Hi, I'd like you to start on our outdoor navigation platform: a two-seat electric utility vehicle that a computer can drive. University and farm-robotics groups keep asking for one they can load with their own kit, take onto tracks and wet grass, and rewire between experiments. We'd build about twenty a year. It carries two adults (160 kg together, belted) and 150 kg in an open box behind them. It should do 25 km/h, pull away and hold on a 20% slope fully loaded, and run 50 km on a charge, then refill overnight from a 230 V socket.

A person in the driver's seat must be able to take over steering and braking at any moment, just by using them. Riders or someone standing outside must be able to stop it, and if the supply dies it has to stop and stay put by itself. The computer needs full lock to full lock in 2.5 s. It should turn inside 8 m, keep 100 mm clear of the ground and have 50 mm of wheel travel. Rain mustn't bother it. It carries a small laser scanner that needs an open view at the nose, and a 12-inch touch screen with the 75 mm VESA pattern, which both riders should see.

The typical lab store has a doorway 1.9 m wide and 1.9 m high, mirrors out, and a bay 2.9 m deep. Their trailers take 800 kg. We have the usual small vehicle builder's shop for cutting, machining, bending, welding, coating and fitting out, plus outside firms for casting, forging, gears, plastics, rubber, printing, upholstery and electronics.

## Design

**What the slope, the speed and the labs ask for**

1. I plan for 690 kg empty, so 690 + 160 + 150 = 1,000 kg laden. A 20% slope pulls back with 1,920 N, and rolling at 2% adds about 200 N. On tyres of 232 mm radius that is 2,120 × 0.232 = 492 N m at the axle. Holding still takes 446 N m.

2. I estimate 1.5 kN on each front wheel. Cornering at 0.6 g raises the outer one to about 2.7 kN, with 1.6 kN sideways at the ground. A hard bump is taken as three times static.

**Two people, a box and a quarter-tonne of batteries in 2.9 m**

3. The riders sit side by side on a cushion about 1 m wide. Tandem seats would add some 0.7 m to a vehicle that is already 2.58 m long, and it would no longer fit the bay.

4. Eight 6 V lead-acid blocks stand under the seat, five in front and three behind. They weigh 8 × 31.5 = 252 kg and store 48 V × 240 Ah = 11.5 kWh. Lithium would be lighter, but the trailer limit allows lead, and a lab can replace a standard GC2 block anywhere. Under the seat they lie low and between the axles.

5. The frame is welded S355 tube, mostly 60 × 40 × 3 and 40 × 40 × 3. The main rails stand 320 mm from the middle. At full lock the front tyres sweep in to about 260 mm, so the nose rails step in to 100 mm.

**One motor that drives, holds and stops**

6. Direct hub motors would each need 246 N m inside an 8-inch rim that already holds a 164 mm drum. One 3.3 kW, 48 V motor through 16:1 does the same work. Its peak of 48 N m gives about 700 N m at the axle after losses. At 5,800 rpm the vehicle does 31.6 km/h.

7. The stages are 17:61 helical and 17:76 spur, in case-hardened 16MnCr5. At the peak the last pinion carries 157 N m / 21.25 mm = 7.4 kN. Over 30 mm of face at module 2.5, with a form factor of 0.30, that is about 330 MPa at the root.

8. An open differential gives each half shaft 350 N m. Its thinnest driven section, 20 mm, sees 223 MPa in shear; heat-treated 42CrMo4 yields at about 430. Fatigue isn't shown: the spline's run-out and, where the wheel's load bends the shaft, the hub's keyway are to be worked out before release.

9. A spring-applied brake of 32 N m sits on the motor: 32 × 16.04 = 513 N m at the axle. It closes whenever its supply goes, so a dead battery stops the vehicle. The deceleration is about 2.2 m/s², or 11 m from 25 km/h.

10. Motor, gears and axle are one rigid unit on two leaf springs. Mounting the motor on the frame would need jointed shafts. The price is 30 kg of motor that rides unsprung.

**Front wheels that clear a narrow nose**

11. A beam axle would want lengthwise springs where the tyres swing. I use one transverse leaf as spring and lower arm, with an upper wishbone and a damper on each side. The leaf therefore also takes braking loads.

12. Each front hub runs on two taper roller bearings. The stub axle's 20 mm journal is its weakest section: 1,600 × 0.232 − 2,700 × 0.036 = 274 N m, or about 350 MPa.

**A computer and a driver on the same controls**

13. Turning standing wheels takes an estimated 100 N m each. At full lock the inner arm's lever shrinks to about 49 mm, so the rack needs 3.1 kN, which is 17 N m at the column. A 24 V gearmotor through a 3:1 toothed belt gives 20 N m rated and 40 peak. A screw actuator on the rack could push as hard, but many lock when pushed back, and the driver must win. The gearmotor has an electromagnetic clutch to release it.

14. Hydraulic drums have a circuit for each axle. A 600 N actuator pulls the brake pedal through a slotted fork, so a foot can always press further. Levers of 102 and 50 mm give 1,224 N on a 17.5 mm piston, or 5.1 MPa.

15. Stop buttons on the dash and the seat front, and a radio stop, feed one safety relay. It drops the main contactor and the motor brake's coil.

**Skins, scanner and screen**

16. Most body panels are 3 mm thermoformed ABS. Twenty sets a year don't carry injection tools. Forming asks for draft (1.3° on the side panels, 4° on the rear cover) and for edges trimmed afterwards.

17. The scanner stands on a post ahead of the cowl. The screen sits near the middle on a ball mount.

**How it is made**

- Frame tubes: sawn, drilled in jigs, MIG-welded and powder coated. Crush tubes line the holes where bolts clamp hollow sections.
- Brackets, floor, dash and box: laser-cut, and folded where needed.
- Gear case and cover: milled from aluminium plate, since twenty don't justify a casting pattern. In each half, joint face and bearing seats are cut in one set-up. The dowel holes are then reamed through both halves together, with the seats held in line on mandrels.
- Shafts, hubs and pins: turned. Gears are hobbed, hardened and ground on their seats.
- Instrument pod, column shroud and screen foot: laser-sintered PA12.
- Bought: batteries, motor, differential, rack, springs, dampers, brakes, wheels, lamps, belts and electronics.

**Cables and hoses**

- Battery and motor leads are 35 mm². The motor's leads hang in a loop for axle travel.
- The main harness runs under the floor in clips and rises through grommets to the shelf under the cowl and the plate behind the seat.
- Each front brake hose is tied at its tower, with slack beyond for full lock and droop.

**Order of assembly**

1. Weld and coat the frame, then press in the bushes.
2. Build the rear axle aside; hang it on its leaves and fit the dampers.
3. Fit front leaf, wishbones, uprights, hubs and rack.
4. Lay the floor; fit pedals, brake actuator, electronics shelf, column and dash while the cowl is off.
5. Fit rear electronics, the seat's front panel, batteries and their clamping bars.
6. Add hoop, belts, the other skins, lamps and scanner post.
7. Add seats, box and wheels; then set the toe and prove every stop.

For service the seat tips up over the batteries, a hatch in the dash opens to the interface board, and the steering shaft telescopes so the belt can be changed.

**Check against the brief**

- Two riders and 150 kg: missed. The belts hang on a hoop that is too light, and the front stub axles are too thin to carry the load for long. Seat and box are to be proof-loaded.
- 25 km/h: met, 31.6 by gearing; level running needs about 1.7 kW.
- 20% slope: met on firm ground for pulling away, 700 N m against 492, and for holding, 513 against 446. Rated torque is only 130 N m, so long climbs are to be tested for heat. Wet grass is open: with about 6.8 kN on the rear tyres, the slope takes a grip of 2,120 / 6,800 = 0.31. If they slip there, tyres or differential must change.
- 50 km: to be tested; at an estimated 95 Wh/km it takes 4.8 of 11.5 kWh.
- Overnight charge: to be tested; 240 Ah at 25 A is about 10 h, plus a slower finish.
- Takeover: missed for steering, for want of a seat switch. A foot can always add braking. At the motor's peak of 40 N m a hand would have to beat 240 N at the rim, so the steering drive holds it to its rated 20 N m, or 120 N. The drive is to open the clutch once a hand turns against it, but only with someone in the driver's seat, since a rut feels the same, and nothing tells it yet that someone sits there. Foot and hand are both to be tested.
- Stops: missed if the supply dies on a steep slope or on ice, where the motor's brake alone isn't enough. The rest is to be tested on every path, with and without supply.
- Lock to lock in 2.5 s: met for speed, 1,080° at 600°/s = 1.8 s; the torque to do it with the vehicle standing, 17 N m of the 20 allowed, is an estimate, to be tested.
- Turning inside 8 m: met, about 7.5 m over the mirrors at full lock.
- Ground clearance: to be tested fully loaded. It is 119 mm under the gear case's flange and, at full bump, about 110 mm under the brake actuator's plate, less what the tyres flatten. If that is more than 10 mm, actuator and plate must move up.
- Wheel travel of 50 mm: met behind, about 70. In front the wishbone's end moves 65 mm, but the upright tilts with it, which leaves about 54 at the wheel. That sum takes the leaf as hinged, so the front is to be measured, and the dampers need more stroke if it falls short.
- Doorway: met, about 1.69 m over the mirrors and 1.69 m high, against 1.9 each way.
- Bay: met, 2.58 m of 2.9. Trailer: met, 690 kg as planned against 800.
- Own kit and rewiring: the interface board's eight sockets unplug, but all five ways of the 12 V fuse box are taken. Outlets for the labs' kit aren't in the model yet; what power they need is to be asked.
- Rain: to be tested. The power and control boxes are IP65 or better. So are the motors, brake actuator, switches, scanner, screen, gauge, throttle pedal and 230 V inlet, since an open vehicle lets rain reach them all.
- Scanner: met, nothing stands before it at its height. Screen: the mount has the 75 mm pattern; the driver's view past the hand wheel is to be tested.

Weak spots so far: the stub axle's journal meets its shoulder in a sharp corner and needs a fatigue test. It must grow to 25 mm, as far out as the outer bearing, with a radius at the shoulder: 350 × (20/25)³ = 179 MPa. The inner bearing grows to 25 × 47 mm, which still fits the hub. The hoop carries the belts, but neither its anchors nor its strength in a rollover are proved. It needs heavier tube than 25 × 25 × 2 mm; tube, bolted feet and belt anchors must be sized for both loads and tested before anyone rides. If the supply fails with nobody aboard, nothing steers while it stops. With the driver's seat empty, a seat switch must limit the speed so that it stops on clear ground straight ahead. That speed, the switch's place in the cushion and a lead that lets the seat tip up are to be worked out. Fully loaded and on this brake alone, the 11 m grow to about 80 m down a 20% slope. The holding brake works through an open differential, so one wheel on ice can let it slide. For both, a spring-applied actuator must pull the rear drums' parking cables when the supply goes, its force to be worked out and tested.

The model that follows has neither the thicker stub axle with its bearing, nor the heavier hoop, nor the seat switch, nor the actuator for the parking cables. All four hold up its release.

design.py (build123d, millimetres) builds the pieces and their assembly, and ends with product, the parts list, where each made piece names the folder of its shop programs. Its other words: bodies: what moves as one, the first standing still; joins: how the copies of a body hold; joints: a tree, each at 0 in the pose drawn; loops: pins that close a linkage; couples: gears, screws, belts and cables; followers: pushed along until they touch; rolls: how it runs on the floor; springs: their two ends; cables: drawn only; order: each copy with the way it comes from, and how far; show: about six seconds of the product at work; along: threaded on before the wire is fixed; bends: pressed aside as the other moves; carries: the load of its use; yearly: how many are made in a year; spec: the ratings, loads, sizes and flows of such a product; drives: what moves each axis; tools: tool points with their payload; unit: two parts of one bought reducer or screw; tolerances: datums, sizes and fits that matter, by piece. Part 1 of 7:

FILE: design.py
"""Drive-by-wire two-seat utility vehicle. x is to its left, y to the rear, z up; the origin is on the floor under the front axle."""
import functools
import math

from build123d import *


# Wheels. Lengths along a wheel's axis count outward from the tyre's middle.
WHEELBASE, FRONT_TRACK, REAR_TRACK = 1680, 980, 940
TYRE_R, TYRE_HALF, TREAD_PITCHES, TREAD_GROOVES = 232, 107, 30, (-60, -21, 21, 60)
TREAD_SIPES, TYRE_RINGS = (-40.5, 0, 40.5), (160, 178)
RIM_R, RIM_HALF, BEAD_R, WELL_R, RIM_T = 116, 89, 101.6, 89, 3  # 8 x 7 inch rim
STUD_CIRCLE, HUB_D, HUB_FLANGE_D, HUB_END, CAP_BORE = 101.6, 62, 130, 27, 47  # four studs on a 4 inch circle
DISC_AT, DRUM_AT, FLANGE_AT, BACKPLATE_AT, BACKPLATE_T, BACKPLATE_PITCH = 2, -3, -15, -53, 3, 62
DRUM_BORE, DRUM_D, CONES_AT, SEAL_AT, FRONT_NUT_AT, REAR_NUT_AT, UNION_AT = 150, 164, (-36, 20), -45, 20, 10, 62
STUB_FOOT, BACKPLATE_BORE, SPLIT_PIN_AT, CASTLE_NUT = 62, 53, 38.5, (13, 19, 4.5)  # DIN 935 M16: to the slots, height, slot
REAR_BEARING, SPIGOT, HUB_NOSE, REAR_HUB_D, SEAL = (30, 62, 16), 2, (40, 3), 50, (35, 47, 7)  # 6206; DIN 3760
STUD_KNURL, STUD_END, NUT_SEAT = 13, 22, 14  # studs M12 x 1.5, and the small end of their nuts' 60 degree seat

# Frame: tube sections are (across, across, wall).
RAIL, BEAM, POST, SILL, SLAT, TAIL = (40, 60, 3), (40, 40, 3), (25, 25, 2), (25, 40, 2), (20, 60, 2), (60, 60, 3)
FRAME_Z, RAIL_X, NOSE_X, SILL_X = 300, 320, 100, 560
FRONT_BEAM_Y, NOSE_Y, CROSS_YS, PEDAL_BEAM_Y, FLOOR_BEAM_Y = 350, -105, (930, 1235), 550, 740
RISER_Y, REAR_RAIL_Z, TAIL_Y = 1240, 420, 2060
DAMPER_BEAM_Z, DASH_X, DASH_TOP = 571, 520, 840
SIDE_RAIL_X, SIDE_RAIL_Z, DECK_YS, BEARER_X = 550, 610, (1535, 1760), 180
BUMPER_BACK, STAY_BACK, PLATE = -208, -40, 6

# Front suspension and steering
KINGPIN_X, KINGPIN_D, KNUCKLE, KNUCKLE_H, BUSH_FLANGE, END_PLAY = 405, 16, 44, 84, 3, 0.2
KINGPIN_SEAT, KINGPIN_PROUD = 16.03, 0.5  # its press fit in the upper lug, and how far its shoulder stands out of the lower
KINGPIN_LEAN = 5  # both caster and inclination: 20 of trail and 65 of scrub
PIVOT_X, UPPER_Z, LOWER_Z, INNER_Z = 335, 325, 200, 375
CHEEK_GAP, LUG_T, LUG_REACH, LUG_NOSE, FLANGE_T = 46, 15, 58, 17.5, 10
SLEEVE_D, LONG_SLEEVE, MIDDLE_SLEEVE, SHORT_SLEEVE, BRACKET_T, BRACKET_BACK = 26, 104, 62, 48, 5, 28
PIVOT_BUSH, PIVOT_FLANGE, JOURNAL_D, JOURNAL_BORE = (18, 20, 17, 26), 1, 17.95, 12.2  # bore, outside, length, flange
WISHBONE_T, WISHBONE_W, DAMPER_AT, DAMPER_TOP_Z, DAMPER_EYE = 8, 32, 195, 508, 28
WISHBONE_KINKS, WISHBONE_R, WEB, WEB_T = (45, 135), 18, (32, 168), 5  # from the inner pivot
LEAF_W, LEAF_T, LEAVES, LEAF_EYE, LEAF_ROOT, FRONT_LEAF_Z, LEAF_BOLTS = 45, 5, 4, 29, 60, 219, (80, 58)
CENTRE_BOLT = 14  # the round head and nut that locate a leaf spring
FRONT_SWING, REAR_SWING = 8, 5.7  # degrees each way: about 35 of wheel travel
RACK_Y, RACK_Z, RACK_HALF, RACK_END, RACK_TRAVEL, LOCK = 85, 322, 143, 235, 50, 540
BALL_D, BALL_NECK, BALL_SHANK, ARM_BALL, ARM_Z, ARM_T = 24, 13, 14, (372, 100, 296), 255, 15
PINION_AT, PINION_WAY, PINION_STUB = (118, 97, 332), (0.42, 0.52, 0.74), 90
HAND_WHEEL_AT, HAND_WHEEL_R, COLUMN_LEAN = (270, 650, 1082), 166, 40
# Places on the column count down from the hand wheel's rim.
WHEEL_HUB, SHROUD, TUBE_TOP, TUBE_END, TUBE_D, PLATE_AT, JOINT_AT, COLUMN_D, COLUMN_FLAT = (50, 88), (92, 300), 115, 566, 40, 532, 662, 17, 2
NOSE_D, WHEEL_FLAT_END = 22, 90  # the noses of hand wheel and pulley, which bear on the inner rings; the flat runs on past the hub
YOKE_GAP, YOKE_BASE, YOKE_END, YOKE_D, STEERING_MOTOR_AT = 16, 26, 50, 30, (-85, -86)
PINCH_OFF, PINCH_AT, NOTCH_W, NOTCH_FLOOR = 8.7, 41, 8, 4.6  # a yoke's pinch bolt lies in a notch of the shaft
BELT_PITCH, BELT_W, BELT_AT, PULLEY_TEETH = 5, 25, 595, (60, 20)  # HTD 5M, 450 long

# Rear axle: the gears' places count along the axle from the case's joint.
CASE_X, CASE_LEAN, CASE_DEPTH, CASE_ROOM, CASE_WALL, CASE_BACK, COVER_FLANGE, ROOM_RS = 110, 20, 70, 45, 7, 60, 12, (102, 68, 28)
FIRST_MODULE, FINAL_MODULE, PINION_TEETH, FIRST_TEETH, FINAL_TEETH, BACKLASH, HELIX = 2, 2.5, 17, 61, 76, 0.12, 15  # 16:1; the fast stage is helical
FIRST_WHEEL, FIRST_PINION, FINAL_WHEEL, FINAL_PINION, FIRST_HUB_D, FIRST_HUB_END = (-38, -16), (-40, -14), (-8, 22), (-10, 24), 40, -44
GEAR_KEY, GEAR_KEY_AT, HUB_KEY, HUB_KEY_AT = 25, -30.5, 56, -24  # lengths and middles; they carry 157 and 350 N m
KEY, KEY_SINK, KEYWAY, GEAR_BORE = (8, 7), 4, 3.3, 25  # DIN 6885 A: its section, and how deep it lies in shaft and hub
CARRIER_D, CARRIER_CIRCLE, TUBE_CIRCLE, MOTOR_CIRCLE, MOTOR_FLANGE, MOTOR_PAD_AT, MOTOR_D, MOTOR_L = 92, 112, 94, 200, 164, 50, 170, 250
AXLE_TUBE_D, AXLE_FLANGE_D, AXLE_FLANGE_T, AXLE_PILOT, SOCKET, HOUSING_AT = 50, 118, 12, 56, 8, -95
HALF_SHAFT_D, DRIVE_SPLINE, DRIVE_END, MOTOR_SPLINE, COUPLING = 35, (1, 23), (18, 44), (0.8, 19), (-106, -86)  # module and teeth; from and to
MOTOR_BRAKE, END_FLOAT = (148, 55), 0.2  # the float of each shaft in the case
REAR_LEAF_T, SADDLE_Z, U_BOLT_X, U_BOLT_TOP, FRONT_EYE, REAR_EYE, SHACKLE_TOP = 6, 263, 28.5, 80, (1328, 307), (2032, 307), (2035, 450)
REAR_DAMPER_X, REAR_DAMPER_LOW, REAR_DAMPER_TOP, REAR_SLEEVE, BUMP_STOP = 256, (1612, 232), (1600, 450), 38, (60, 110)

# Pedals
PEDAL_X, PEDAL_Z, PEDAL_T, PEDAL_W, PEDAL_TOP, PUSH_ARM, PULL_ARM, PULL_TRAVEL, PUSH_TRAVEL, BRAKE_BOLTS = 200, 272, 8, 24, (36, 160), 50, 102, 40, 20, 56
TREAD_LEAN, TREAD_T, MASTER_BORE, MASTER_L, INLETS, OUTLETS = 60, 4, 17.5, 170, (70, 130), (100, 158)  # tandem, 11/16 inch: a circuit for each axle
RESERVOIR_X, RESERVOIR = 490, (44, 70, 26, 106)  # width, length, and its top and bottom under the screws
THROTTLE_AT, THROTTLE_SWING, PARK_AT, PARK_SWING, LEVER_Z, LEVER_FOOT = (70, 550), (45, 63), (20, 850), (15, 50), 36, (60, 84)

# Body: thermoformed skins
SKIN, SIDE_DRAFT = 3, 1.3
COWL_HALF, COWL_DRAFT, ARCH_SLOPE, DASH_Y = 592, 3.2, 1.3, 375  # half width at the dash; degrees; rise of the wheel arch
COWL_BACK = [(447, 260), (364, 590, 60), (376, 640, 60), (376, 900)]
# Rows: y, half width, top, bottom, shoulder radius, lip radius
COWL_ROWS = [(y, COWL_HALF - (DASH_Y - y) * math.tan(math.radians(COWL_DRAFT)), top, min(192 + (DASH_Y - y) * ARCH_SLOPE, 582), shoulder, 28)
             for y, top, shoulder in ((480, 890, 36), (375, 883, 40), (270, 867, 50), (170, 840, 60), (100, 812, 66), (50, 787, 68))]
COWL_ROWS += [(0, 563, 758, 586, 64, 33), (-45, 549, 726, 588, 57, 38), (-80, 529, 698, 591, 48, 38), (-105, 499, 671, 597, 33, 30), (-118, 468, 650, 607, 18, 18), (-122, 446, 638, 618, 8, 8)]
CREASE, CREASE_W, CREASE_H, CROWN, TRIM_W = 0.8, 0.05, 4, 5, 15
COWL_LIP, LIP_TOP, LIP_SCREW = [(528, 480), (528, -5, 60), (440, -88, 60)], 625, (544, 318)
TYRE_ROOM = [(528, 264), (560, 252, 5), (560, 120, 5), (528, 76)]  # the lip is cut back where the tyre swings at full bump
SIDE_X, SEAM_X, SIDE_EDGE, SEAT_FRONT, SHOULDER_Z, WING_Z, SILL_Z = 588, 505, 24, 925, 636, 660, 260
SIDE_OUTLINE = [(SEAT_FRONT, 200, 30), (2053.5, 200, 30), (1950, WING_Z, 150), (1440, WING_Z, 300), (1300, SHOULDER_Z, 300), (SEAT_FRONT, SHOULDER_Z, 27)]
ARCH = [(1240, 200), (1420, 566, 130), (1795, 566, 140), (2003, 200)]
FLARE_W, FLARE_H, WING_BOTTOM, RIBS, RIB_H, RIB_SLOPE = 36, 8, 348, ((326, 366), (388, 428)), 5, 9
ARCH_TRIM_W, ARCH_TRIM_H, ARCH_TRIM_END, FLARE_SCREWS, PANEL_SCREWS = 20, 18, 400, ((1684, 582), (1510, 582), (1340, 440)), (518, (316, 445))
TRIM_R, TRIM_GAP, TRIM_FLANGE = 10, 0.5, (28, 4)
PANEL_TOP, PANEL_EDGE, PANEL_FLANGE, TAB_X, CHARGE_AT, CHARGE_SCREWS = 633, 18, 45, 120, (250, 520), 54
WING_STAY_Z, REAR_PANEL_X, RUB_Y, RUB_Z, RUB_RAIL, RUB_SCREWS = 453, 378, (452, 1218), 286, (15, 56), range(500, 1161, 165)
HUMP_Y, HUMP_HALF, HUMP_Z, HUMP_SCREW, PILLAR_D = (1495, 1665), 556, (661.5, 716), (420, 1545), 14
PILLARS = {"Hump pillar": 103, "Cap pillar": 150}
CAP_X, CAP_BOTTOM, CAP_OUTLINE, CAP_SCREWS = (390, 556), 575, [(1560, 500, 30), (2062, 500, 30), (1930, 733.5, 150), (1560, 733.5, 30)], (63, 103)
FLOOR_T, MAT_T, FLOOR_Y, TOE_LEAN, TOE_HALF, TOE_FOOT, PEDAL_SLOT = 3, 4, (378, 924), 56, 505, 420, (394, 478, 16)
SILL_STRIP, TRIM_JOINT, GRIPS = (72, 3, 12), (570, 602), 30  # width, thickness and pitch of the ribs
DASH_HALF, DASH_Z, DASH_SCREWS, STOP_AT, KEY_AT, DIRECTION_AT = 578, (546, 862), (-440, -150, 150, 440), (0, 770), (110, 770), (-110, 770)
SEAT_STOP_AT = (30, 540)  # a second stop button, within reach of a belted rider
HATCH, CLINCH_HOLE = (-230, 190, 585, 720), 6.4  # the opening to the board, the relay and the fuses
LAMP_X, LAMP_W, LAMP_H, LAMP_FACE, LAMP_BACK, LAMP_NOTCH = 322, 188, 95, -118, -30, -99
SIGNAL_X, SIGNAL_Z, SIGNAL, AMBER_W, SIGNAL_BACK, LAMP_SCREWS, LENS_SCREW = 335, 548, (194, 42, 38), 108, -69, 90, 85
SHIELD = [(-88, 571, 210), (-110, 490, 226), (-110, 288, 150)]  # y, z, half width
BUMPER_Z, BUMPER_HALF, BUMPER_T, BUMPER_R, BUMPER_PADS, GROOVE, BUMPER_SCREWS, SHIELD_HOLE = (288, 388), (208, 226), 30, 6, 125, (8, 4), (320, 40), (-110, 530)
SENSOR_POST, POST_FOOT_Y, POST_TOP, POST_LEAN, SCANNER_TILT, SCANNER_HOOD = (30, 50, 2), -171, 688, 3.5, 18, (88, (28, 68), 97)
SCREEN_X, SCREEN_FOOT, SCREEN_AT, SCREEN_TILT, SCREEN, VESA = -50, (228, 888), (298, 1027), 23, (270, 208, 30), 75
BACKING = (110, 100, 12)  # under the hood, it spreads the load of the screen
POD_X, POD_LUGS, GAUGE_Z, GAUGE_D = 270, ((335, 90), (232, 79)), 938, 85
POD_ROWS = [(358, 80, 999, 790, 46, 10), (330, 81, 1000, 790, 48, 10), (285, 79, 981, 790, 48, 10), (240, 73, 943, 790, 46, 10), (205, 62, 893, 790, 40, 10), (186, 46, 846, 790, 28, 10)]
GAUGE_LEAD, SCREEN_LEAD, HOOD_HOLE = (270, 290), (-130, 236), 16
HOOD_SQUEEZE = 0.4  # of each lip of the grommet in the hood
MIRROR_Z, MIRROR_SCREWS, MIRROR_AT, MIRROR_SWEEP, MIRROR = 786, (-125, -45), (-66, 80, 160), 25, (200, 112, 46)

# Seat, hoop and box
SEAT_HALF, SEAT_Y, SEAT_Z, BOARD_T, VINYL, BUFFER_X = 502, (936, 1443), (641, 752), 12, 1, 330
WELT_D, SEAT_CORNER, SEAT_EDGE, POST_CAPS = 4, 44, 32, (771, 805)
HINGE_PLAY = 1  # at each end of the middle knuckle, since the seat's board swells
HINGE_X, HINGE_W, HINGE_LEAF, HINGE_T, HINGE_OFF, HINGE_HOLES, HINGE_PAD = 372, 70, 38, 3.5, 4, (22, 27), (90, 30, 20)
BACK_Y, BACK_POST_X, BACK_SCREWS, BACK_OUTLINE = (1372, 1452), 312.5, (1010, 1170), [(495, 1256, 46), (495, 938, 130), (250, 938, 400), (0, 1015, 500)]
HOOP, HOOP_R, HOOP_FOOT, HOOP_KNEE, HOOP_TOP, HOOP_LEAN, HOOP_HOLES = (25, 25, 2), 75, (555, 1435), (536, 860), (428, 1062), 1.8, (265, 368)
FOOT_Y, FOOT_T, FOOT_BOLTS = (1145, 1490), 8, (1165, 1320, 1402, 1468)  # a bolt close to each side of the leg
STAY_FOOT, STAY_TOP, STAY_SINK, BELT_BOLTS, BUCKLE_X = 230, 848, 0.4, (16, 203, 260, 820), 40  # along and ahead of the hoop's leg
ARM_PIVOT, ARM_OUT, ARM_DISC, ARM_STRUTS, ARM_RISE, ARM_PAD = 179, 38, (85, 8), (((-18, 28), -112), ((-34, -8), -192)), 114, (-318, 6, 52, 32)
ARM_PLATE_T, STRUT, ARM_PINS = 8, (16, 3), 15
BOX_HALF, BOX_Y, BOX_Z, BOX_T, BOX_FLOOR_T, BOX_RECESS, RECESS_Z, HEAD_TOP = 560, (1572, 2316), (748, 1012), 1.5, 2, 12, (800, 897), (531, 1115)
RIVET_Z, CLEAT_ZS, SIDE_RIVETS, HEAD_RIVETS, BOX_BOLTS = 773, (921, 968), range(1600, 2273, 168), range(-530, 531, 212), (1830, 2150)
GATE_POST_Y, POST_SCREW_Y, LATCH_Z, LATCH_THROW, REAR_BEAM_Y, TAIL_LAMP, AERIAL = 2310, 2300, 982, 22, 2245, (475, 605), (407, 1085, 1312)
STRAP_SCREWS, REFLECTOR_AT, REFLECTOR_D = (674, 696), (32, -45), 50

# Batteries and electrics
BATTERY, BATTERY_PITCH, BATTERY_ROWS, TERMINAL, VENTS = (183, 264, 257), 183.5, ((1107, 5), (1371.5, 3)), (55, 100, 26), 82  # the largest case that BCI GC2 allows, 283 over the studs
TRAY_T, TRAY_NOTCH, HOLD_X = 2, 200, 478
PLATE_HALF, PLATE_Y, SHELF_HALF, SHELF_Y, FUSE_PLATE, DECK_T = 290, (1515, 1960), 215, (30, 340), (-525, 1256, 1396), 5
BOARD, BOARD_HOLES, BOARD_LIFT, BOARD_AT = (120, 90, 1.6), (110, 80), 10, (30, 264)
BOARD_CASE, SOCKET_H, UNIT_FLANGE = (150, 116, 44), 14, 3.5
BOARD_PLUGS, PLATE_LEADS, HARNESS_Z = [(x, y) for y in (-37, 37) for x in (-39, -13, 13, 39)], {"Rear plate": (10, 1605), "Dash shelf": (45, 170)}, 220
HOSE_TIE_Z = 460  # where each front brake hose is tied to its tower
HARNESS_GROMMET, CLIP, EARTH_AT = (50, 42), (45, 3, 36), {"Rear plate": (150, 1715), "Fuse plate": (-505, 1280)}  # hole and bore; bundle, band and screw
# Cased units: the plate that carries each, its place, the case's sizes, and how many terminals it has
UNITS = {"Traction controller": ("Rear plate", -140, 1868, (220, 150, 62), 10), "Charger": ("Rear plate", 150, 1868, (210, 150, 80), 5),
         "Contactor": ("Rear plate", -190, 1705, (70, 54, 50), 4), "Key relay": ("Rear plate", -56, 1705, (100, 44, 30), 6),
         "Isolator": ("Fuse plate", -430, 1295, (70, 66, 36), 2), "Fuse block": ("Fuse plate", -430, 1366, (120, 44, 30), 5),
         "Drive converter": ("Rear plate", -100, 1605, (130, 80, 42), 3), "Lamp converter": ("Rear plate", 120, 1605, (130, 80, 42), 3),
         "Computer": ("Dash shelf", -95, 135, (180, 130, 58), 8), "Steering drive": ("Dash shelf", 136, 90, (100, 76, 34), 5), "Lamp box": ("Dash shelf", -10, 49, (128, 32, 30), 10),
         "Safety relay": ("Dash shelf", -155, 278, (92, 84, 70), 7), "Fuse box": ("Dash shelf", 156, 170, (84, 40, 30), 6)}

# Worked out from the sizes above
UP, DOWN, LEFT, RIGHT, FORE, AFT = (0, 0, 1), (0, 0, -1), (1, 0, 0), (-1, 0, 0), (0, -1, 0), (0, 1, 0)
ADD, CUT, KEEP = Mode.ADD, Mode.SUBTRACT, Mode.INTERSECT
CLEARANCE = {3: 3.4, 4: 4.5, 4.2: 4.5, 4.8: 5.3, 5: 5.5, 6: 6.6, 6.3: 7, 8: 9, 10: 11, 12: 12.5}
WASHER = {4: (4.3, 9, 0.8), 5: (5.3, 10, 1), 12: (13, 24, 2.5), 16: (17, 30, 3)}  # ISO 7089
HEXAGON = {4: 7, 5: 8, 6: 10, 8: 13, 10: 16, 12: 18, 16: 24}
CENTRE_DEPTH = 3.5  # of the centre holes in the shafts' ends
SPACER_D = {8: 12, 10: 16}  # crush tubes, where a bolt passes a hollow section
GROMMET_HOLE, HUB_WASHER = 20, (40, 5)
HUB_BORE = CAP_BORE - 0.03  # N7, for the cups, the seal and the cap
TIGHT, SLIDE = 0.012, 0.012  # a bearing's journal k6 or its tight seat; a seat H7 that it slides into
SHAFT_BEARING, CARRIER_BEARING, BEARING_BALL, SEAT_LEAD = (20, 47, 14), (40, 68, 15), 8, 0.8  # 6204 and 6008, and the lead-in of their seats
PILOT = {4.2: 3.3, 4.8: 4.1, 6.3: 5}  # for screws that cut their own thread
RIVET_NUT, PANEL_WASHER = (7, 9.8, 5.5), (5.3, 15, 1)  # M5: hole, length as set, thread; ISO 7093
PITCH = {3: 0.5, 4: 0.7, 5: 0.8, 6: 1, 8: 1.25, 10: 1.5, 12: 1.75, 16: 2, 22: 1.5, 85: 2}
AXLE_Z, RAIL_Z, BEAM_Z, REAR_RAIL_TOP = TYRE_R, FRAME_Z - RAIL[1] / 2, FRAME_Z - BEAM[1] / 2, REAR_RAIL_Z + RAIL[1]
INNER_X, OUTER_X, SIDE_INNER = RAIL_X - RAIL[0] / 2, RAIL_X + RAIL[0] / 2, SIDE_RAIL_X - BEAM[0] / 2
FLOOR_Z, MAT_Z, BEARER_Z, STRUT_Z = FRAME_Z + FLOOR_T, FRAME_Z + FLOOR_T + MAT_T, BOX_Z[0] - BEAM[1], DAMPER_BEAM_Z - POST[1]
PLATE_Z = {"Rear plate": SIDE_RAIL_Z + DECK_T, "Dash shelf": DAMPER_BEAM_Z + DECK_T, "Fuse plate": REAR_RAIL_TOP - 6}
BATTERY_TOP, BAR_YS = FRAME_Z + TRAY_T + BATTERY[2], (BATTERY_ROWS[0][0] + VENTS / 2, BATTERY_ROWS[1][0] - VENTS / 2)
WISHBONE_L, CHEEK_OUT, DAMPER_BACK = math.hypot(PIVOT_X - NOSE_X, INNER_Z - UPPER_Z), CHEEK_GAP / 2 + PLATE, DAMPER_BEAM_Z - BEAM[1] - DAMPER_TOP_Z
WISHBONE_IN, WISHBONE_OUT, BRACKET_IN = (length / 2 + PIVOT_FLANGE + END_PLAY for length in (LONG_SLEEVE, MIDDLE_SLEEVE, SHORT_SLEEVE))
LUG_AT, REAR_BEARING_AT = KNUCKLE_H / 2 + BUSH_FLANGE + END_PLAY, BACKPLATE_AT - SPIGOT - REAR_BEARING[2]
COUNTER_AT = FINAL_MODULE * (FINAL_TEETH + PINION_TEETH) / 2
INPUT_AT = COUNTER_AT + FIRST_MODULE * (FIRST_TEETH + PINION_TEETH) / 2 / math.cos(math.radians(HELIX))
PACK, REAR_PACK, PEDAL_Y, BRAKE_PLATE_Y = LEAVES * LEAF_T, LEAVES * REAR_LEAF_T, FRONT_BEAM_Y + RAIL[0] + BRACKET_BACK, PEDAL_BEAM_Y - BEAM[0] / 2
REAR_LEAF_Z, SEAT_RAIL_Y, BUCKLE_Y, LATCH_Y = SADDLE_Z + REAR_PACK / 2, BACK_Y[1] - BEAM[0] / 2, DECK_YS[0] - BEAM[0] / 2, BOX_Y[1] + 10


def sin(degrees):
    return math.sin(math.radians(degrees))


def cos(degrees):
    return math.cos(math.radians(degrees))


def tan(degrees):
    return math.tan(math.radians(degrees))


def slope(rise, run):
    return math.degrees(math.atan2(rise, run))


def polar(radius, degrees, x=0, y=0):
    return x + radius * cos(degrees), y + radius * sin(degrees)


def swung(point, centre, degrees):
    return polar(math.dist(point, centre), slope(point[1] - centre[1], point[0] - centre[0]) + degrees, *centre)


def eased(rows, count):
    """Rows at even steps, on curves that pass through the given ones and never overshoot them."""
    steps = [math.dist(a[:4], b[:4]) ** 0.7 for a, b in zip(rows, rows[1:])]
    rates = [[(v - u) / h for u, v in zip(a, b)] for a, b, h in zip(rows, rows[1:], steps)]
    slopes = [rates[0], *([2 * p * q / (p + q) if p * q > 0 else 0 for p, q in zip(a, b)] for a, b in zip(rates, rates[1:])), rates[-1]]
    out = []
    for i in range(count):
        s, k = i * sum(steps) / (count - 1), 0
        while k < len(steps) - 1 and s > steps[k]:
            s, k = s - steps[k], k + 1
        t, h = s / steps[k], steps[k]
        out.append([(1 + 2 * t) * (1 - t) ** 2 * a + t * (1 - t) ** 2 * h * p + t * t * (3 - 2 * t) * b + t * t * (t - 1) * h * q
                    for a, b, p, q in zip(rows[k], rows[k + 1], slopes[k], slopes[k + 1])])
    return out


def hood_drop(share):
    """How far the hood lies under its middle line, at a share of its half width: a crown, then a crease."""
    step = min(max((abs(share) - CREASE) / CREASE_W, 0), 1)
    return CROWN * (1 - cos(180 * share)) / 2 + CREASE_H * step * step * (3 - 2 * step)


# ---------------------------------------------------------------- where each copy stands

PLACE, FASTENER, USES, RIVET_NUTS, PANEL_WASHERS, HERE = {}, {}, [], {}, {}, [Location()]


def spot(x, y, z, way=UP, across=None):
    """A place whose z axis points along way and whose x axis points across."""
    way = Vector(way).normalized()
    across = Vector(across or (AFT if abs(way.X) > 0.9 else LEFT))
    return Plane((x, y, z), across - way * way.dot(across), way).location


def twin(*places):
    """The places on the left, then their images on the right; the piece is symmetric about its own XZ plane."""
    flip = lambda v: (-v.X, v.Y, v.Z)
    return [*places, *(Plane(flip(p.origin), flip(p.x_dir), flip(p.z_dir)).location for p in map(Plane, places))]


def pair(x, y, z):
    return [Pos(x, y, z), Pos(-x, y, z)]


def on(bases, *places):
    return [base * place for base in (bases if isinstance(bases, list) else [bases]) for place in places]


def lifted(bases, z, way=UP):
    return on(bases, spot(0, 0, z, way))


def ends(bases, length):
    return on(bases, spot(0, 0, length / 2), spot(0, 0, -length / 2, DOWN))


def grid(width, depth, z, way=UP):
    return [spot(a * width / 2, b * depth / 2, z, way) for a in (1, -1) for b in (1, -1)]


def ring(diameter, count, z, way=UP, start=45):
    return [spot(*polar(diameter / 2, start + 360 * k / count), z, way) for k in range(count)]


def aimed(start, end, side):
    """A place at start whose z axis points at end and whose y axis lies along side."""
    way = (Vector(end) - Vector(start)).normalized()
    return Plane(start, Vector(side).cross(way), way).location


def on_hood(x, y):
    """A place on the cowl's top, square to it."""
    rows = eased(COWL_ROWS, 200)
    a, b = next((a, b) for a, b in zip(rows, rows[1:]) if y >= b[0])
    rise = (a[2] - b[2]) / (a[0] - b[0])
    return spot(x, y, b[2] + rise * (y - b[0]) - hood_drop(x / (b[1] - b[4])), (0, -rise, 1))


def fastener(name, kind, d, length, places, through=(), into=(), grip=0):
    """Screws, nuts and rivets: z points out of the work. They pass through some pieces and take hold in others; a name may have several uses."""
    before = PLACE.get(name, [])
    FASTENER[name], PLACE[name] = (kind, d, length), [*before, *places]
    USES.append((name, range(len(before), len(PLACE[name])), through, into, grip))


def bolted(name, d, length, grip, places, through=(), kind="ISO4017", washer=False):
    """Bolts with a lock nut on the far side of the grip; on plastics it has a washer."""
    fastener(f"{name} bolt", kind, d, length, places, through)
    if washer:
        fastener(f"{name} washer", "ISO7089", d, 0, lifted(places, -grip, DOWN))
    fastener(f"{name} nut", "ISO10511", d, 0, lifted(places, -grip - (WASHER[d][2] if washer else 0), DOWN))


def riveted(name, length, grip, places, through, wall, washer=False, kind="ISO7380"):
    """Screws M5 into rivet nuts, where a wall is too thin to tap; on a skin they have a large washer."""
    fastener(name, kind, 5, length, lifted(places, PANEL_WASHER[2] * washer), through)
    RIVET_NUTS.setdefault(wall, []).extend(lifted(places, -grip))
    if washer:
        PANEL_WASHERS[name.replace("screw", "washer")] = places


def sides(x, *others):
    return [(side * x, other) for other in others for side in (1, -1)]


# Frame tubes: section, axis, from, to, and where each copy lies on the other two axes
TUBES = {
    "Front beam": (RAIL, "X", -SILL_X, SILL_X, [(FRONT_BEAM_Y + 20, RAIL_Z)]),
    "Main rail": (RAIL, "Y", FRONT_BEAM_Y + 40, RISER_Y + 60, sides(RAIL_X, RAIL_Z)),
    "Nose rail": (RAIL, "Y", NOSE_Y, FRONT_BEAM_Y, sides(NOSE_X, RAIL_Z)),
    "Cross member": (BEAM, "X", -INNER_X, INNER_X, [*((y, BEAM_Z) for y in (PEDAL_BEAM_Y, FLOOR_BEAM_Y, CROSS_YS[0], BATTERY_ROWS[0][0], CROSS_YS[1])),
                                                    *((y, REAR_RAIL_Z + 30) for y in (REAR_DAMPER_TOP[0] + DAMPER_BACK + BEAM[0] / 2, TAIL_Y - 70))]),
    "Outrigger": (BEAM, "X", OUTER_X, SILL_X, [(y, BEAM_Z) for y in (SEAT_FRONT + 18, BAR_YS[0], CROSS_YS[1])]),
    "Sill tube": (SILL, "Y", FRONT_BEAM_Y, CROSS_YS[1] + 20, sides(SILL_X + 12.5, BEAM_Z)),
    "Tray bearer": (BEAM, "Y", CROSS_YS[1] + 20, BATTERY_ROWS[1][0] + 125, sides(BEARER_X, BEAM_Z)),
    "Tower": (BEAM, "Z", FRAME_Z, DAMPER_BEAM_Z - 40, sides(NOSE_X, 0)),
    "Damper beam": (BEAM, "X", -375, 375, [(0, DAMPER_BEAM_Z - 20)]),
    "Dash post": (POST, "Z", FRAME_Z, DASH_TOP, sides(DASH_X, DASH_Y - 12.5)),
    "Dash tube": (POST, "X", 12.5 - DASH_X, DASH_X - 12.5, [(DASH_Y - 12.5, z - 12.5) for z in (DAMPER_BEAM_Z, DASH_TOP)]),
    "Dash strut": (POST, "Y", 20, DASH_Y - 25, sides(NOSE_X, DAMPER_BEAM_Z - 12.5)),
    "Bumper stay": (BEAM, "Y", BUMPER_BACK + PLATE, STAY_BACK, sides(NOSE_X, FRAME_Z + 20)),
    "Riser": (RAIL, "Z", FRAME_Z, REAR_RAIL_Z, sides(RAIL_X, RISER_Y + 30)),
    "Rear rail": (RAIL, "Y", RISER_Y, TAIL_Y, sides(RAIL_X, REAR_RAIL_Z + 30)),
    "Seat post": (BEAM, "Z", FRAME_Z, SIDE_RAIL_Z - 40, [(SEAM_X + 22, SEAT_FRONT + SKIN + 20)]),
    "Side post": (POST, "Z", FRAME_Z, SIDE_RAIL_Z - 40, sides(SIDE_RAIL_X - 5, CROSS_YS[1])),
    "Side rail": (BEAM, "Y", SEAT_FRONT + 12, DECK_YS[1] + 20, sides(SIDE_RAIL_X, SIDE_RAIL_Z - 20)),
    "Front seat rail": (BEAM, "X", -SIDE_INNER, SIDE_INNER, [(SEAT_FRONT + 25, SIDE_RAIL_Z - 20)]),
    "Rear seat rail": (BEAM, "X", INNER_X, SIDE_INNER, [(SEAT_RAIL_Y, SIDE_RAIL_Z - 20)]),  # the rear batteries lie open between the two
    "Deck post": (BEAM, "Z", REAR_RAIL_TOP, SIDE_RAIL_Z - 40, sides(RAIL_X, *DECK_YS)),
    "Deck tube": (BEAM, "X", -SIDE_INNER, SIDE_INNER, [(y, SIDE_RAIL_Z - 20) for y in DECK_YS]),
    "Backrest post": (SILL, "Z", REAR_RAIL_TOP, BACK_SCREWS[1] + 30, sides(BACK_POST_X, BACK_Y[1] + 20)),
    "Front box post": (BEAM, "Z", SIDE_RAIL_Z, BEARER_Z, sides(RAIL_X, DECK_YS[1])),
    "Rear box post": (BEAM, "Z", REAR_RAIL_TOP, BEARER_Z, sides(RAIL_X, TAIL_Y - 25)),
    "Box bearer": (BEAM, "Y", HUMP_Y[1] + 5, REAR_BEAM_Y + 30, sides(RAIL_X, BEARER_Z + 20)),
    "Rear beam": (TAIL, "X", -496, 496, [(REAR_BEAM_Y, BEARER_Z - 30)]),
    "Floor stiffener": (POST, "X", 5 - INNER_X, INNER_X - 5, [(y, BOX_Z[0] - 12.5) for y in (1720, 1960, 2200)]),
    "Wing stay": (POST, "X", OUTER_X + 0.7, SEAM_X + 32, [(0, 0)]),
    "Battery bar": (SILL, "X", -HOLD_X - 17, HOLD_X + 17, [(BAR_YS[0], BATTERY_TOP + 20)]),
    "Rear battery bar": (SILL, "X", -RAIL_X - 17, RAIL_X + 17, [(BAR_YS[1], BATTERY_TOP + 20)]),
    "Gate sill": (SILL, "X", -BOX_HALF, BOX_HALF, [(BOX_Y[1] - SILL[0] / 2, BOX_Z[0] - 20)]),
    "Gate post": (SLAT, "Z", BOX_Z[0] - SILL[1], BOX_Z[1] - 6, [(BOX_HALF + SLAT[0] / 2, GATE_POST_Y)]),
}
for name, (_, axis, start, end, copies) in TUBES.items():
    PLACE[name] = [Pos(*across[:"XYZ".index(axis)], (start + end) / 2, *across["XYZ".index(axis):]) for across in copies]

# Faces of the skins that brackets lie against, z outward, but up on the seat's front
SEAT_FACE = Pos(SEAM_X, SEAT_FRONT, 0) * Rot(0, 0, SIDE_DRAFT)
WING_LEAN = slope(SIDE_OUTLINE[1][0] - SIDE_OUTLINE[2][0], WING_Z - SIDE_OUTLINE[1][1])
WING_FACE = Pos(SEAM_X, SIDE_OUTLINE[2][0] + (WING_Z - WING_STAY_Z) * tan(WING_LEAN), WING_STAY_Z) * Rot(WING_LEAN - 90, 0, 0) * Rot(0, SIDE_DRAFT, 0)
WING_DROP = (WING_STAY_Z - WING_BOTTOM) / cos(WING_LEAN)
CAP_FACE = Pos(CAP_X[0], DECK_YS[1] + (BEAM[0] + PILLAR_D) / 2, CAP_OUTLINE[2][1]) * Rot(0, SIDE_DRAFT, 0)
COWL_FACE = Pos(COWL_HALF, DASH_Y, MIRROR_Z) * Rot(0, 0, -COWL_DRAFT) * spot(0, 0, 0, LEFT)
ARCH_LEAN = slope(ARCH_SLOPE, 1)
LIP_FACE = spot(LIP_SCREW[0], DASH_Y - (LIP_SCREW[1] - COWL_ROWS[1][3]) / ARCH_SLOPE, LIP_SCREW[1], (0, -sin(ARCH_LEAN), -cos(ARCH_LEAN)))


def opposite(place):
    """The place on the left and its image, for a piece that is symmetric about its own YZ plane."""
    return [place, twin(place)[1] * Rot(0, 0, 180)]


PLACE.update({
    **{name: twin(*PLACE[name]) for name in ("Outrigger", "Rear seat rail", "Gate post")},
    "Seat post": opposite(SEAT_FACE * Pos(22, SKIN + 20, PLACE["Seat post"][0].position.Z)),
    "Wing stay": twin(WING_FACE * Pos(PLACE["Wing stay"][0].position.X - SEAM_X, 0, -SKIN - 12.5)),
    "Bumper plate": [Pos(0, BUMPER_BACK, sum(BUMPER_Z) / 2)],
    "Leaf plate": [Pos(0, 0, FRAME_Z - RAIL[1])],
    "Brake plate": [Pos(PEDAL_X, BRAKE_PLATE_Y, PEDAL_Z)],
    "Parking plate": [Pos(0, 0, FRAME_Z)],
    "Hinge pad": pair(HINGE_X, SEAT_FRONT + 33, SIDE_RAIL_Z + HINGE_PAD[2] / 2),
    "Battery tray": [Pos(0, 0, FRAME_Z)],
    "Panel tab": pair(TAB_X, SEAT_FRONT + SKIN, FRAME_Z),
    "Lip tab": pair(LIP_SCREW[0], 0, 0),
    "Mirror bracket": twin(COWL_FACE),
    "Hump pillar": pair(*HUMP_SCREW, HUMP_Z[1] - SKIN),
    "Cap pillar": twin(*(CAP_FACE * Pos(x, 0, -SKIN) for x in CAP_SCREWS)),
    "Lamp shelf": opposite(Pos((LAMP_X + SIGNAL_X) / 2, 0, DAMPER_BEAM_Z)),
    "Lamp strap": pair(TAIL_LAMP[0], REAR_BEAM_Y - TAIL[0] / 2, TAIL_LAMP[1]),
    "Beam plug": twin(spot(TUBES["Rear beam"][3], REAR_BEAM_Y, BEARER_Z - 30, LEFT)),
    "Damper bracket": [*pair(NOSE_X + DAMPER_AT * (PIVOT_X - NOSE_X) / WISHBONE_L, 0, DAMPER_TOP_Z), *(spot(side * REAR_DAMPER_X, *REAR_DAMPER_TOP, AFT, UP) for side in (1, -1))],
    "Pivot bracket": [spot(x, y, z, FORE, UP) for x, y, z in ((RAIL_X, *FRONT_EYE), (-RAIL_X, *FRONT_EYE), (PEDAL_X, PEDAL_Y, PEDAL_Z))],
})

# Wheels and brakes: left front, right front, left rear, right rear
WHEELS = [*twin(spot(FRONT_TRACK / 2, 0, AXLE_Z, LEFT, UP)), *twin(spot(REAR_TRACK / 2, WHEELBASE, AXLE_Z, LEFT, UP))]
FRONT_WHEELS, REAR_WHEELS = WHEELS[:2], WHEELS[2:]
PLACE.update({name: WHEELS for name in ("Tyre", "Rim", "Valve", "Brake drum", "Dust cap")})
PLACE.update({name: FRONT_WHEELS for name in ("Front hub", "Stub axle", "Brake flange")})
PLACE.update({name: REAR_WHEELS for name in ("Rear hub", "Bearing housing")})
PLACE.update({name: on(FRONT_WHEELS, spot(0, 0, CONES_AT[0]), spot(0, 0, CONES_AT[1], DOWN)) for name in ("Hub cone", "Hub cup")})
PLACE.update({name: lifted(REAR_WHEELS, REAR_BEARING_AT) for name in ("Wheel bearing outer", "Wheel bearing inner")})
PLACE.update({
    "Hub seal": [*lifted(FRONT_WHEELS, SEAL_AT), *lifted(REAR_WHEELS, REAR_BEARING_AT - 9)],
    "Backplate": [*twin(spot(*WHEELS[0].position, LEFT, FORE)), *REAR_WHEELS],  # the front hose's union lies ahead of the kingpin
    "Wheel stud": on(WHEELS, *ring(STUD_CIRCLE, 4, 0, UP, 0)), "Wheel nut": on(WHEELS, *ring(STUD_CIRCLE, 4, DISC_AT, UP, 0)),
    "Castle nut": lifted(FRONT_WHEELS, FRONT_NUT_AT + WASHER[16][2]), "Split pin": on(FRONT_WHEELS, spot(0.46 * HEXAGON[16], 0, SPLIT_PIN_AT, LEFT)),
    "Left half shaft": REAR_WHEELS[:1], "Right half shaft": REAR_WHEELS[1:],
})
fastener("Backplate screw", "ISO4017", 8, 12, on(WHEELS, *grid(BACKPLATE_PITCH, BACKPLATE_PITCH, BACKPLATE_AT + BACKPLATE_T)), ("Backplate",), ("Brake flange", "Bearing housing"))
fastener("Axle washer", "ISO7089", 16, 0, lifted(FRONT_WHEELS, FRONT_NUT_AT))
PLACE["Hub washer"] = lifted(REAR_WHEELS, REAR_NUT_AT)
fastener("Axle nut", "ISO10511", 16, 0, lifted(PLACE["Hub washer"], HUB_WASHER[1]))

# Front suspension
DROOP = slope(INNER_Z - UPPER_Z, PIVOT_X - NOSE_X)
WISHBONES, KINGPINS = twin(Pos(NOSE_X, 0, INNER_Z) * Rot(0, DROOP, 0)), twin(spot(KINGPIN_X, 0, AXLE_Z, (-tan(KINGPIN_LEAN), tan(KINGPIN_LEAN), 1), (1, 0, tan(KINGPIN_LEAN))))
DAMPER_LOW = polar(DAMPER_AT, -DROOP, NOSE_X, INNER_Z)
DAMPER_TOP = (DAMPER_LOW[0], DAMPER_TOP_Z)
FRONT_STROKE = [math.dist(swung(DAMPER_LOW, (NOSE_X, INNER_Z), turn), DAMPER_TOP) for turn in (FRONT_SWING, 0, -FRONT_SWING)]
REAR_STROKE = [math.dist(swung(REAR_DAMPER_LOW, FRONT_EYE, turn), REAR_DAMPER_TOP) for turn in (REAR_SWING, 0, -REAR_SWING)]
PLACE.update({
    "Leaf seat": [Pos(0, 0, FRONT_LEAF_Z)],
    "Leaf clamp": [Pos(0, 0, FRONT_LEAF_Z - PACK / 2)],
    "Leaf arm": twin(Pos(LEAF_ROOT, 0, FRONT_LEAF_Z) * Rot(180, 0, 0)),
    "Wishbone half": on(WISHBONES, Location(), Rot(180, 0, 0)),
    "Wishbone web": WISHBONES,
    "Tower sleeve": twin(spot(NOSE_X, 0, INNER_Z, AFT)),
    "Upright sleeve": twin(spot(PIVOT_X, 0, UPPER_Z, AFT)),
    "Pivot sleeve": [*twin(spot(RAIL_X, *SHACKLE_TOP, LEFT)), spot(PEDAL_X, PEDAL_Y, PEDAL_Z, LEFT)],
    "Upright cheek": twin(*(Pos(PIVOT_X, side * (CHEEK_GAP + PLATE) / 2, AXLE_Z) for side in (1, -1))),
    "Kingpin lug": [pin * Pos(0, 0, up * (LUG_AT + LUG_T / 2)) * Rot(0 if up == side else 180, 0, 0) for pin, side in zip(KINGPINS, (1, -1)) for up in (1, -1)],
    "Knuckle": [Pos(side * KINGPIN_X, 0, AXLE_Z) * Rot(0, 0, turn) for side, turn in ((1, 0), (-1, -90))], "Kingpin": KINGPINS, "Kingpin bush": ends(KINGPINS, KNUCKLE_H),
    "Steering arm": [Pos(side * KINGPIN_X, 0, ARM_Z + ARM_T / 2) * Rot(0, turn, 0) for side, turn in ((1, 0), (-1, 180))],
})
PIVOTS = {"Tower": LONG_SLEEVE, "Upright": MIDDLE_SLEEVE, "Pivot": SHORT_SLEEVE}
PLACE["Pivot bush"] = [place for name, length in PIVOTS.items() for place in ends(PLACE[f"{name} sleeve"], length)]
PLACE.update({f"{name} journal": PLACE[f"{name} sleeve"] for name in PIVOTS})
PLACE["Front damper"] = PLACE["Front damper rod"] = pair(DAMPER_LOW[0], 0, DAMPER_LOW[1])
bolted("Leaf", 10, 60, PACK + 5 + 8 + PLATE, grid(*LEAF_BOLTS, FRONT_LEAF_Z - PACK / 2 - 8, DOWN), ("Leaf clamp", "Leaf plate"))
for name, d, length, half, x, z, through in (
        ("Tower", 12, 140, WISHBONE_IN + WISHBONE_T, NOSE_X, INNER_Z, "Wishbone half"), ("Upright", 12, 100, WISHBONE_OUT + WISHBONE_T, PIVOT_X, UPPER_Z, "Wishbone half"),
        ("Leaf eye", 12, 75, CHEEK_OUT, PIVOT_X, LOWER_Z, "Upright cheek"), ("Damper foot", 10, 100, WISHBONE_OUT + WISHBONE_T, *DAMPER_LOW, "Wishbone half"),
        ("Damper head", 10, 50, DAMPER_EYE / 2 + END_PLAY + 4, *DAMPER_TOP, "Damper bracket")):
    bolted(name, d, length, 2 * half, twin(spot(x, half, z, AFT)), (through,))
fastener("Kingpin washer", "ISO7089", 12, 0, lifted(KINGPINS, -LUG_AT - LUG_T - KINGPIN_PROUD, DOWN))
fastener("Kingpin nut", "ISO10511", 12, 0, lifted(PLACE["Kingpin washer"], 2.5))

# Steering
COLUMN = spot(*HAND_WHEEL_AT, (0, sin(COLUMN_LEAN), cos(COLUMN_LEAN)))
PINION, RACK = spot(*PINION_AT, PINION_WAY), Pos(0, RACK_Y, RACK_Z)
UPPER_JOINT, LOWER_JOINT = COLUMN * Pos(0, 0, -JOINT_AT), PINION * Pos(0, 0, PINION_STUB)
SHAFT_WAY = (UPPER_JOINT.position - LOWER_JOINT.position).normalized()
CROSSES = [Plane(p.origin, p.x_dir, p.x_dir.cross(SHAFT_WAY.cross(p.x_dir))).location for p in map(Plane, (UPPER_JOINT, LOWER_JOINT))]
STEERING_MOTOR = COLUMN * Pos(*STEERING_MOTOR_AT, -PLATE_AT)
TIE_ROD_L = math.dist((RACK_END, RACK_Y, RACK_Z), ARM_BALL)
PLACE.update({name: [COLUMN] for name in ("Column tube", "Column shaft", "Motor plate", "Hand wheel", "Hand wheel cap", "Column switch", "Column shroud")})
PLACE.update({name: on(COLUMN, Pos(0, 0, -TUBE_TOP - 10), Pos(0, 0, -TUBE_END)) for name in ("Column bearing outer", "Column bearing inner")})
PLACE.update({
    "Column gusset": [Pos(HAND_WHEEL_AT[0], 0, 0)],
    "Rack housing": [RACK], "Rack bar": [RACK], "Pinion": [PINION],
    "Bellows": twin(spot(RACK_HALF, RACK_Y, RACK_Z, LEFT)),
    "Tie rod": twin(spot(RACK_END, RACK_Y, RACK_Z, Vector(ARM_BALL) - Vector(RACK_END, RACK_Y, RACK_Z), UP)),
    "Ball stud": pair(*ARM_BALL),
    "Limit switch": twin(spot(RACK_TRAVEL + 8, RACK_Y, RACK_Z + 13)),
    "Yoke": [UPPER_JOINT * Rot(0, 180, 0), LOWER_JOINT], "Cross": CROSSES, "Middle shaft": HERE,
    "Steering motor": [STEERING_MOTOR], "Steering motor shaft": [STEERING_MOTOR],
    "Column pulley": lifted(COLUMN, -BELT_AT), "Steering belt": lifted(COLUMN, -BELT_AT), "Motor pulley": lifted(STEERING_MOTOR, PLATE_AT - BELT_AT),
})
bolted("Rack", 8, 80, 10 + RAIL[1], twin(*(spot(NOSE_X, RACK_Y + y, FRAME_Z - RAIL[1], DOWN) for y in (-29, 52))), ("Rack housing", "Nose rail"))
fastener("Ball stud nut", "ISO10511", 12, 0, twin(spot(*ARM_BALL[:2], ARM_Z, DOWN)))
fastener("Yoke screw", "ISO4762", 8, YOKE_D, on(PLACE["Yoke"], spot(YOKE_D / 2, PINCH_OFF, -PINCH_AT, LEFT)), (), ("Yoke",), YOKE_D / 2 + 1)
fastener("Column pulley screw", "ISO4026", 6, 8, on(PLACE["Column pulley"], spot(0, COLUMN_D / 2 - COLUMN_FLAT + 8, 21, AFT)), (), ("Column pulley",))
fastener("Motor pulley screw", "ISO4026", 5, 6, on(PLACE["Motor pulley"], spot(0, 11, 19, AFT)), (), ("Motor pulley",))
fastener("Steering motor screw", "ISO4762", 6, 16, on(STEERING_MOTOR, *grid(52, 52, -PLATE, DOWN)), ("Motor plate",), ("Steering motor",), PLATE)
fastener("Hand wheel washer", "ISO7089", 12, 0, lifted(COLUMN, -WHEEL_HUB[0]))
fastener("Hand wheel nut", "ISO10511", 12, 0, lifted(COLUMN, 2.5 - WHEEL_HUB[0]))
fastener("Shroud screw", "ISO7380", 4, 10, on(COLUMN, *twin(spot(25, 0, -SHROUD[1] - 10, LEFT))), ("Column shroud",), ("Column tube",))

# Rear axle
CASE = spot(CASE_X, WHEELBASE, AXLE_Z, LEFT, (0, cos(CASE_LEAN), sin(CASE_LEAN)))
COUNTER, INPUT, AXLE_SEATS = CASE * Pos(COUNTER_AT, 0, 0), CASE * Pos(INPUT_AT, 0, 0), pair(RAIL_X, WHEELBASE, AXLE_Z)
ROOM = [(x, 0, r) for x, r in zip((0, COUNTER_AT, INPUT_AT), ROOM_RS)]
CASE_BOLTS = [polar(ROOM[k][2] + 15, side * angle, ROOM[k][0]) for k, angle in ((0, 145), (0, 82), (1, 66), (2, 40)) for side in (1, -1)]
CASE_DOWELS = [polar(ROOM[0][2] + 15, 114), polar(ROOM[2][2] + 15, 0, INPUT_AT)]
TUBE_START = CASE_DEPTH + AXLE_FLANGE_T - SOCKET
PLACE.update({name: [CASE] for name in ("Gear case", "Gear cover", "Differential", "Final wheel")})
PLACE.update({name: [INPUT] for name in ("Input shaft", "Motor stator", "Motor rotor")})
PLACE.update({name: on([COUNTER, INPUT], spot(0, 0, -CASE_ROOM, DOWN), spot(0, 0, CASE_ROOM)) for name in ("Shaft bearing outer", "Shaft bearing inner")})
PLACE.update({name: on(CASE, spot(0, 0, -CASE_ROOM, DOWN), spot(0, 0, CASE_ROOM)) for name in ("Carrier bearing outer", "Carrier bearing inner")})
PLACE.update({name: twin(aimed((REAR_DAMPER_X, *REAR_DAMPER_LOW), (REAR_DAMPER_X, *REAR_DAMPER_TOP), LEFT)) for name in ("Rear damper", "Rear damper rod")})
PLACE.update({
    "Countershaft": [COUNTER], "First wheel": [COUNTER], "Hub key": on(REAR_WHEELS, Pos(REAR_BEARING[0] / 2 - KEY_SINK, 0, HUB_KEY_AT)), "Gear key": [COUNTER * Pos(GEAR_BORE / 2 - KEY_SINK, 0, GEAR_KEY_AT)],
    "Input seal": lifted(INPUT, 3 - CASE_DEPTH),
    "Side gear": on(Pos(CASE.position), *twin(spot(0, 0, 0, LEFT, UP))), "Axle flange": ends(CASE, 2 * CASE_DEPTH),
    "Left axle tube": lifted(CASE, TUBE_START), "Right axle tube": lifted(CASE, -TUBE_START, DOWN),
    "Saddle": AXLE_SEATS, "Spring plate": lifted(AXLE_SEATS, SADDLE_Z + REAR_PACK - AXLE_Z), "U-bolt": on(AXLE_SEATS, *pair(U_BOLT_X, 0, 0)),
    "Damper lug": [place for side in (1, -1) for place in pair(REAR_DAMPER_X + side * ((REAR_SLEEVE + PLATE) / 2 + END_PLAY), WHEELBASE, AXLE_Z)],
    "Bump stop": twin(spot(RAIL_X, WHEELBASE, REAR_RAIL_Z, DOWN)),
    "Rear leaf": pair(RAIL_X, WHEELBASE, REAR_LEAF_Z),
    "Leaf tail": [spot(side * RAIL_X, WHEELBASE + LEAF_ROOT, REAR_LEAF_Z, UP, AFT) for side in (1, -1)],
    "Shackle plate": twin(*(aimed((RAIL_X + side * (BRACKET_IN + BRACKET_T / 2), *SHACKLE_TOP), (RAIL_X + side * (BRACKET_IN + BRACKET_T / 2), *REAR_EYE), LEFT) for side in (1, -1))),
})
fastener("Case screw", "ISO4762", 8, 30, on(CASE, *(spot(x, y, COVER_FLANGE) for x, y in CASE_BOLTS)), ("Gear cover",), ("Gear case",))
fastener("Case dowel", "ISO2338", 8, 20, on(CASE, *(spot(x, y, -10) for x, y in CASE_DOWELS)))
PLACE["Plug ring"] = on(CASE, *(spot(*polar(86, angle - CASE_LEAN), CASE_BACK) for angle in (90, 195, 270)))  # breather, level and drain
PLACE["Breather"] = lifted(PLACE["Plug ring"][0], 1)
fastener("Oil plug", "ISO4017", 10, 16, lifted(PLACE["Plug ring"][1:], 1))
fastener("Final wheel screw", "ISO4017", 8, 40, on(CASE, *ring(CARRIER_CIRCLE, 6, FINAL_WHEEL[0], DOWN, 30)), ("Final wheel",), ("Differential",), FINAL_WHEEL[1] - FINAL_WHEEL[0])
fastener("Axle flange screw", "ISO4017", 8, 25, on(PLACE["Axle flange"], *ring(TUBE_CIRCLE, 4, AXLE_FLANGE_T)), ("Axle flange",), ("Gear case", "Gear cover"))
fastener("Motor screw", "ISO4017", 8, 25, on(INPUT, *ring(MOTOR_CIRCLE, 4, -CASE_DEPTH - 12, DOWN)), ("Motor stator",), ("Gear case",))

fastener("U-bolt nut", "ISO10511", 10, 0, on(PLACE["Spring plate"], *grid(2 * U_BOLT_X, AXLE_TUBE_D + 10, 8)))
BRACKET_OUT = BRACKET_IN + BRACKET_T
bolted("Hanger", 12, 75, 2 * BRACKET_OUT, twin(spot(RAIL_X - BRACKET_OUT, *FRONT_EYE, RIGHT)), ("Pivot bracket",))
bolted("Shackle", 12, 80, 2 * BRACKET_OUT, twin(*(spot(RAIL_X + BRACKET_OUT, *eye, LEFT) for eye in (SHACKLE_TOP, REAR_EYE))), ("Shackle plate",))
for name, length, half, eye, way in (("foot", 65, REAR_SLEEVE / 2 + END_PLAY + PLATE, REAR_DAMPER_LOW, LEFT), ("head", 50, DAMPER_EYE / 2 + END_PLAY + 4, REAR_DAMPER_TOP, RIGHT)):
    bolted(f"Rear damper {name}", 10, length, 2 * half, twin(spot(REAR_DAMPER_X + way[0] * half, *eye, way)))

# Pedals and brake actuator
PEDAL = Pos(PEDAL_X, PEDAL_Y, PEDAL_Z)
TREAD = PEDAL * Pos(0, *PEDAL_TOP) * Rot(-TREAD_LEAN, 0, 0)
PLACE.update({name: [spot(PEDAL_X, BRAKE_PLATE_Y, PEDAL_Z - PUSH_ARM, AFT)] for name in ("Master cylinder", "Push rod")})
PLACE.update({name: [spot(PEDAL_X, BRAKE_PLATE_Y, PEDAL_Z - PULL_ARM, AFT)] for name in ("Brake actuator", "Actuator rod")})
PLACE.update({name: [Pos(*THROTTLE_AT, FLOOR_Z + LEVER_Z)] for name in ("Throttle base", "Throttle pedal")})
PLACE.update({name: [Pos(*PARK_AT, FLOOR_Z + LEVER_Z)] for name in ("Parking base", "Parking lever")})
PLACE.update({"Brake pedal": [PEDAL], "Pedal plate": [TREAD], "Pedal rubber": [TREAD], "Return spring": lifted(PLACE["Push rod"], -80)})
bolted("Pedal", 12, 80, 2 * BRACKET_OUT, [spot(PEDAL_X - BRACKET_OUT, PEDAL_Y, PEDAL_Z, RIGHT)])
fastener("Push pin", "ISO2338", 8, 20, [spot(PEDAL_X - 10, PEDAL_Y, PEDAL_Z - PUSH_ARM, LEFT)])
fastener("Pull pin", "ISO2338", 8, 20, [spot(PEDAL_X - 10, PEDAL_Y - PEDAL_W / 2 - 4, PEDAL_Z - PULL_ARM, LEFT)])
for name in ("Master cylinder", "Brake actuator"):
    fastener(f"{name} screw", "ISO4017", 8, 16, on(PLACE[name], *twin(spot(BRAKE_BOLTS / 2, 0, -PLATE, DOWN))), ("Brake plate",), (name,), PLATE)
fastener("Pedal plate screw", "ISO7380", 6, 12, on(TREAD, *(spot(-PEDAL_T / 2 - TREAD_T, y, 0, RIGHT) for y in (-12, 12))), ("Pedal plate",), ("Brake pedal",))
PLACE["Reservoir"] = [spot(RESERVOIR_X, TUBES["Front seat rail"][4][0][0] + BEAM[0] / 2, SIDE_RAIL_Z - BEAM[1] / 2, AFT)]
bolted("Throttle", 6, 16, 5 + FLOOR_T, on(PLACE["Throttle base"], *grid(*LEVER_FOOT, 5 - LEVER_Z)), ("Throttle base", "Floor"), "ISO7380")
fastener("Parking screw", "ISO7380", 6, 16, on(PLACE["Parking base"], *grid(*LEVER_FOOT, 5 - LEVER_Z)), ("Parking base", "Floor"), ("Parking plate",))

# Body
SIDE_PANELS, CAPS = ("Left side panel", "Right side panel"), ("Left wing cap", "Right wing cap")
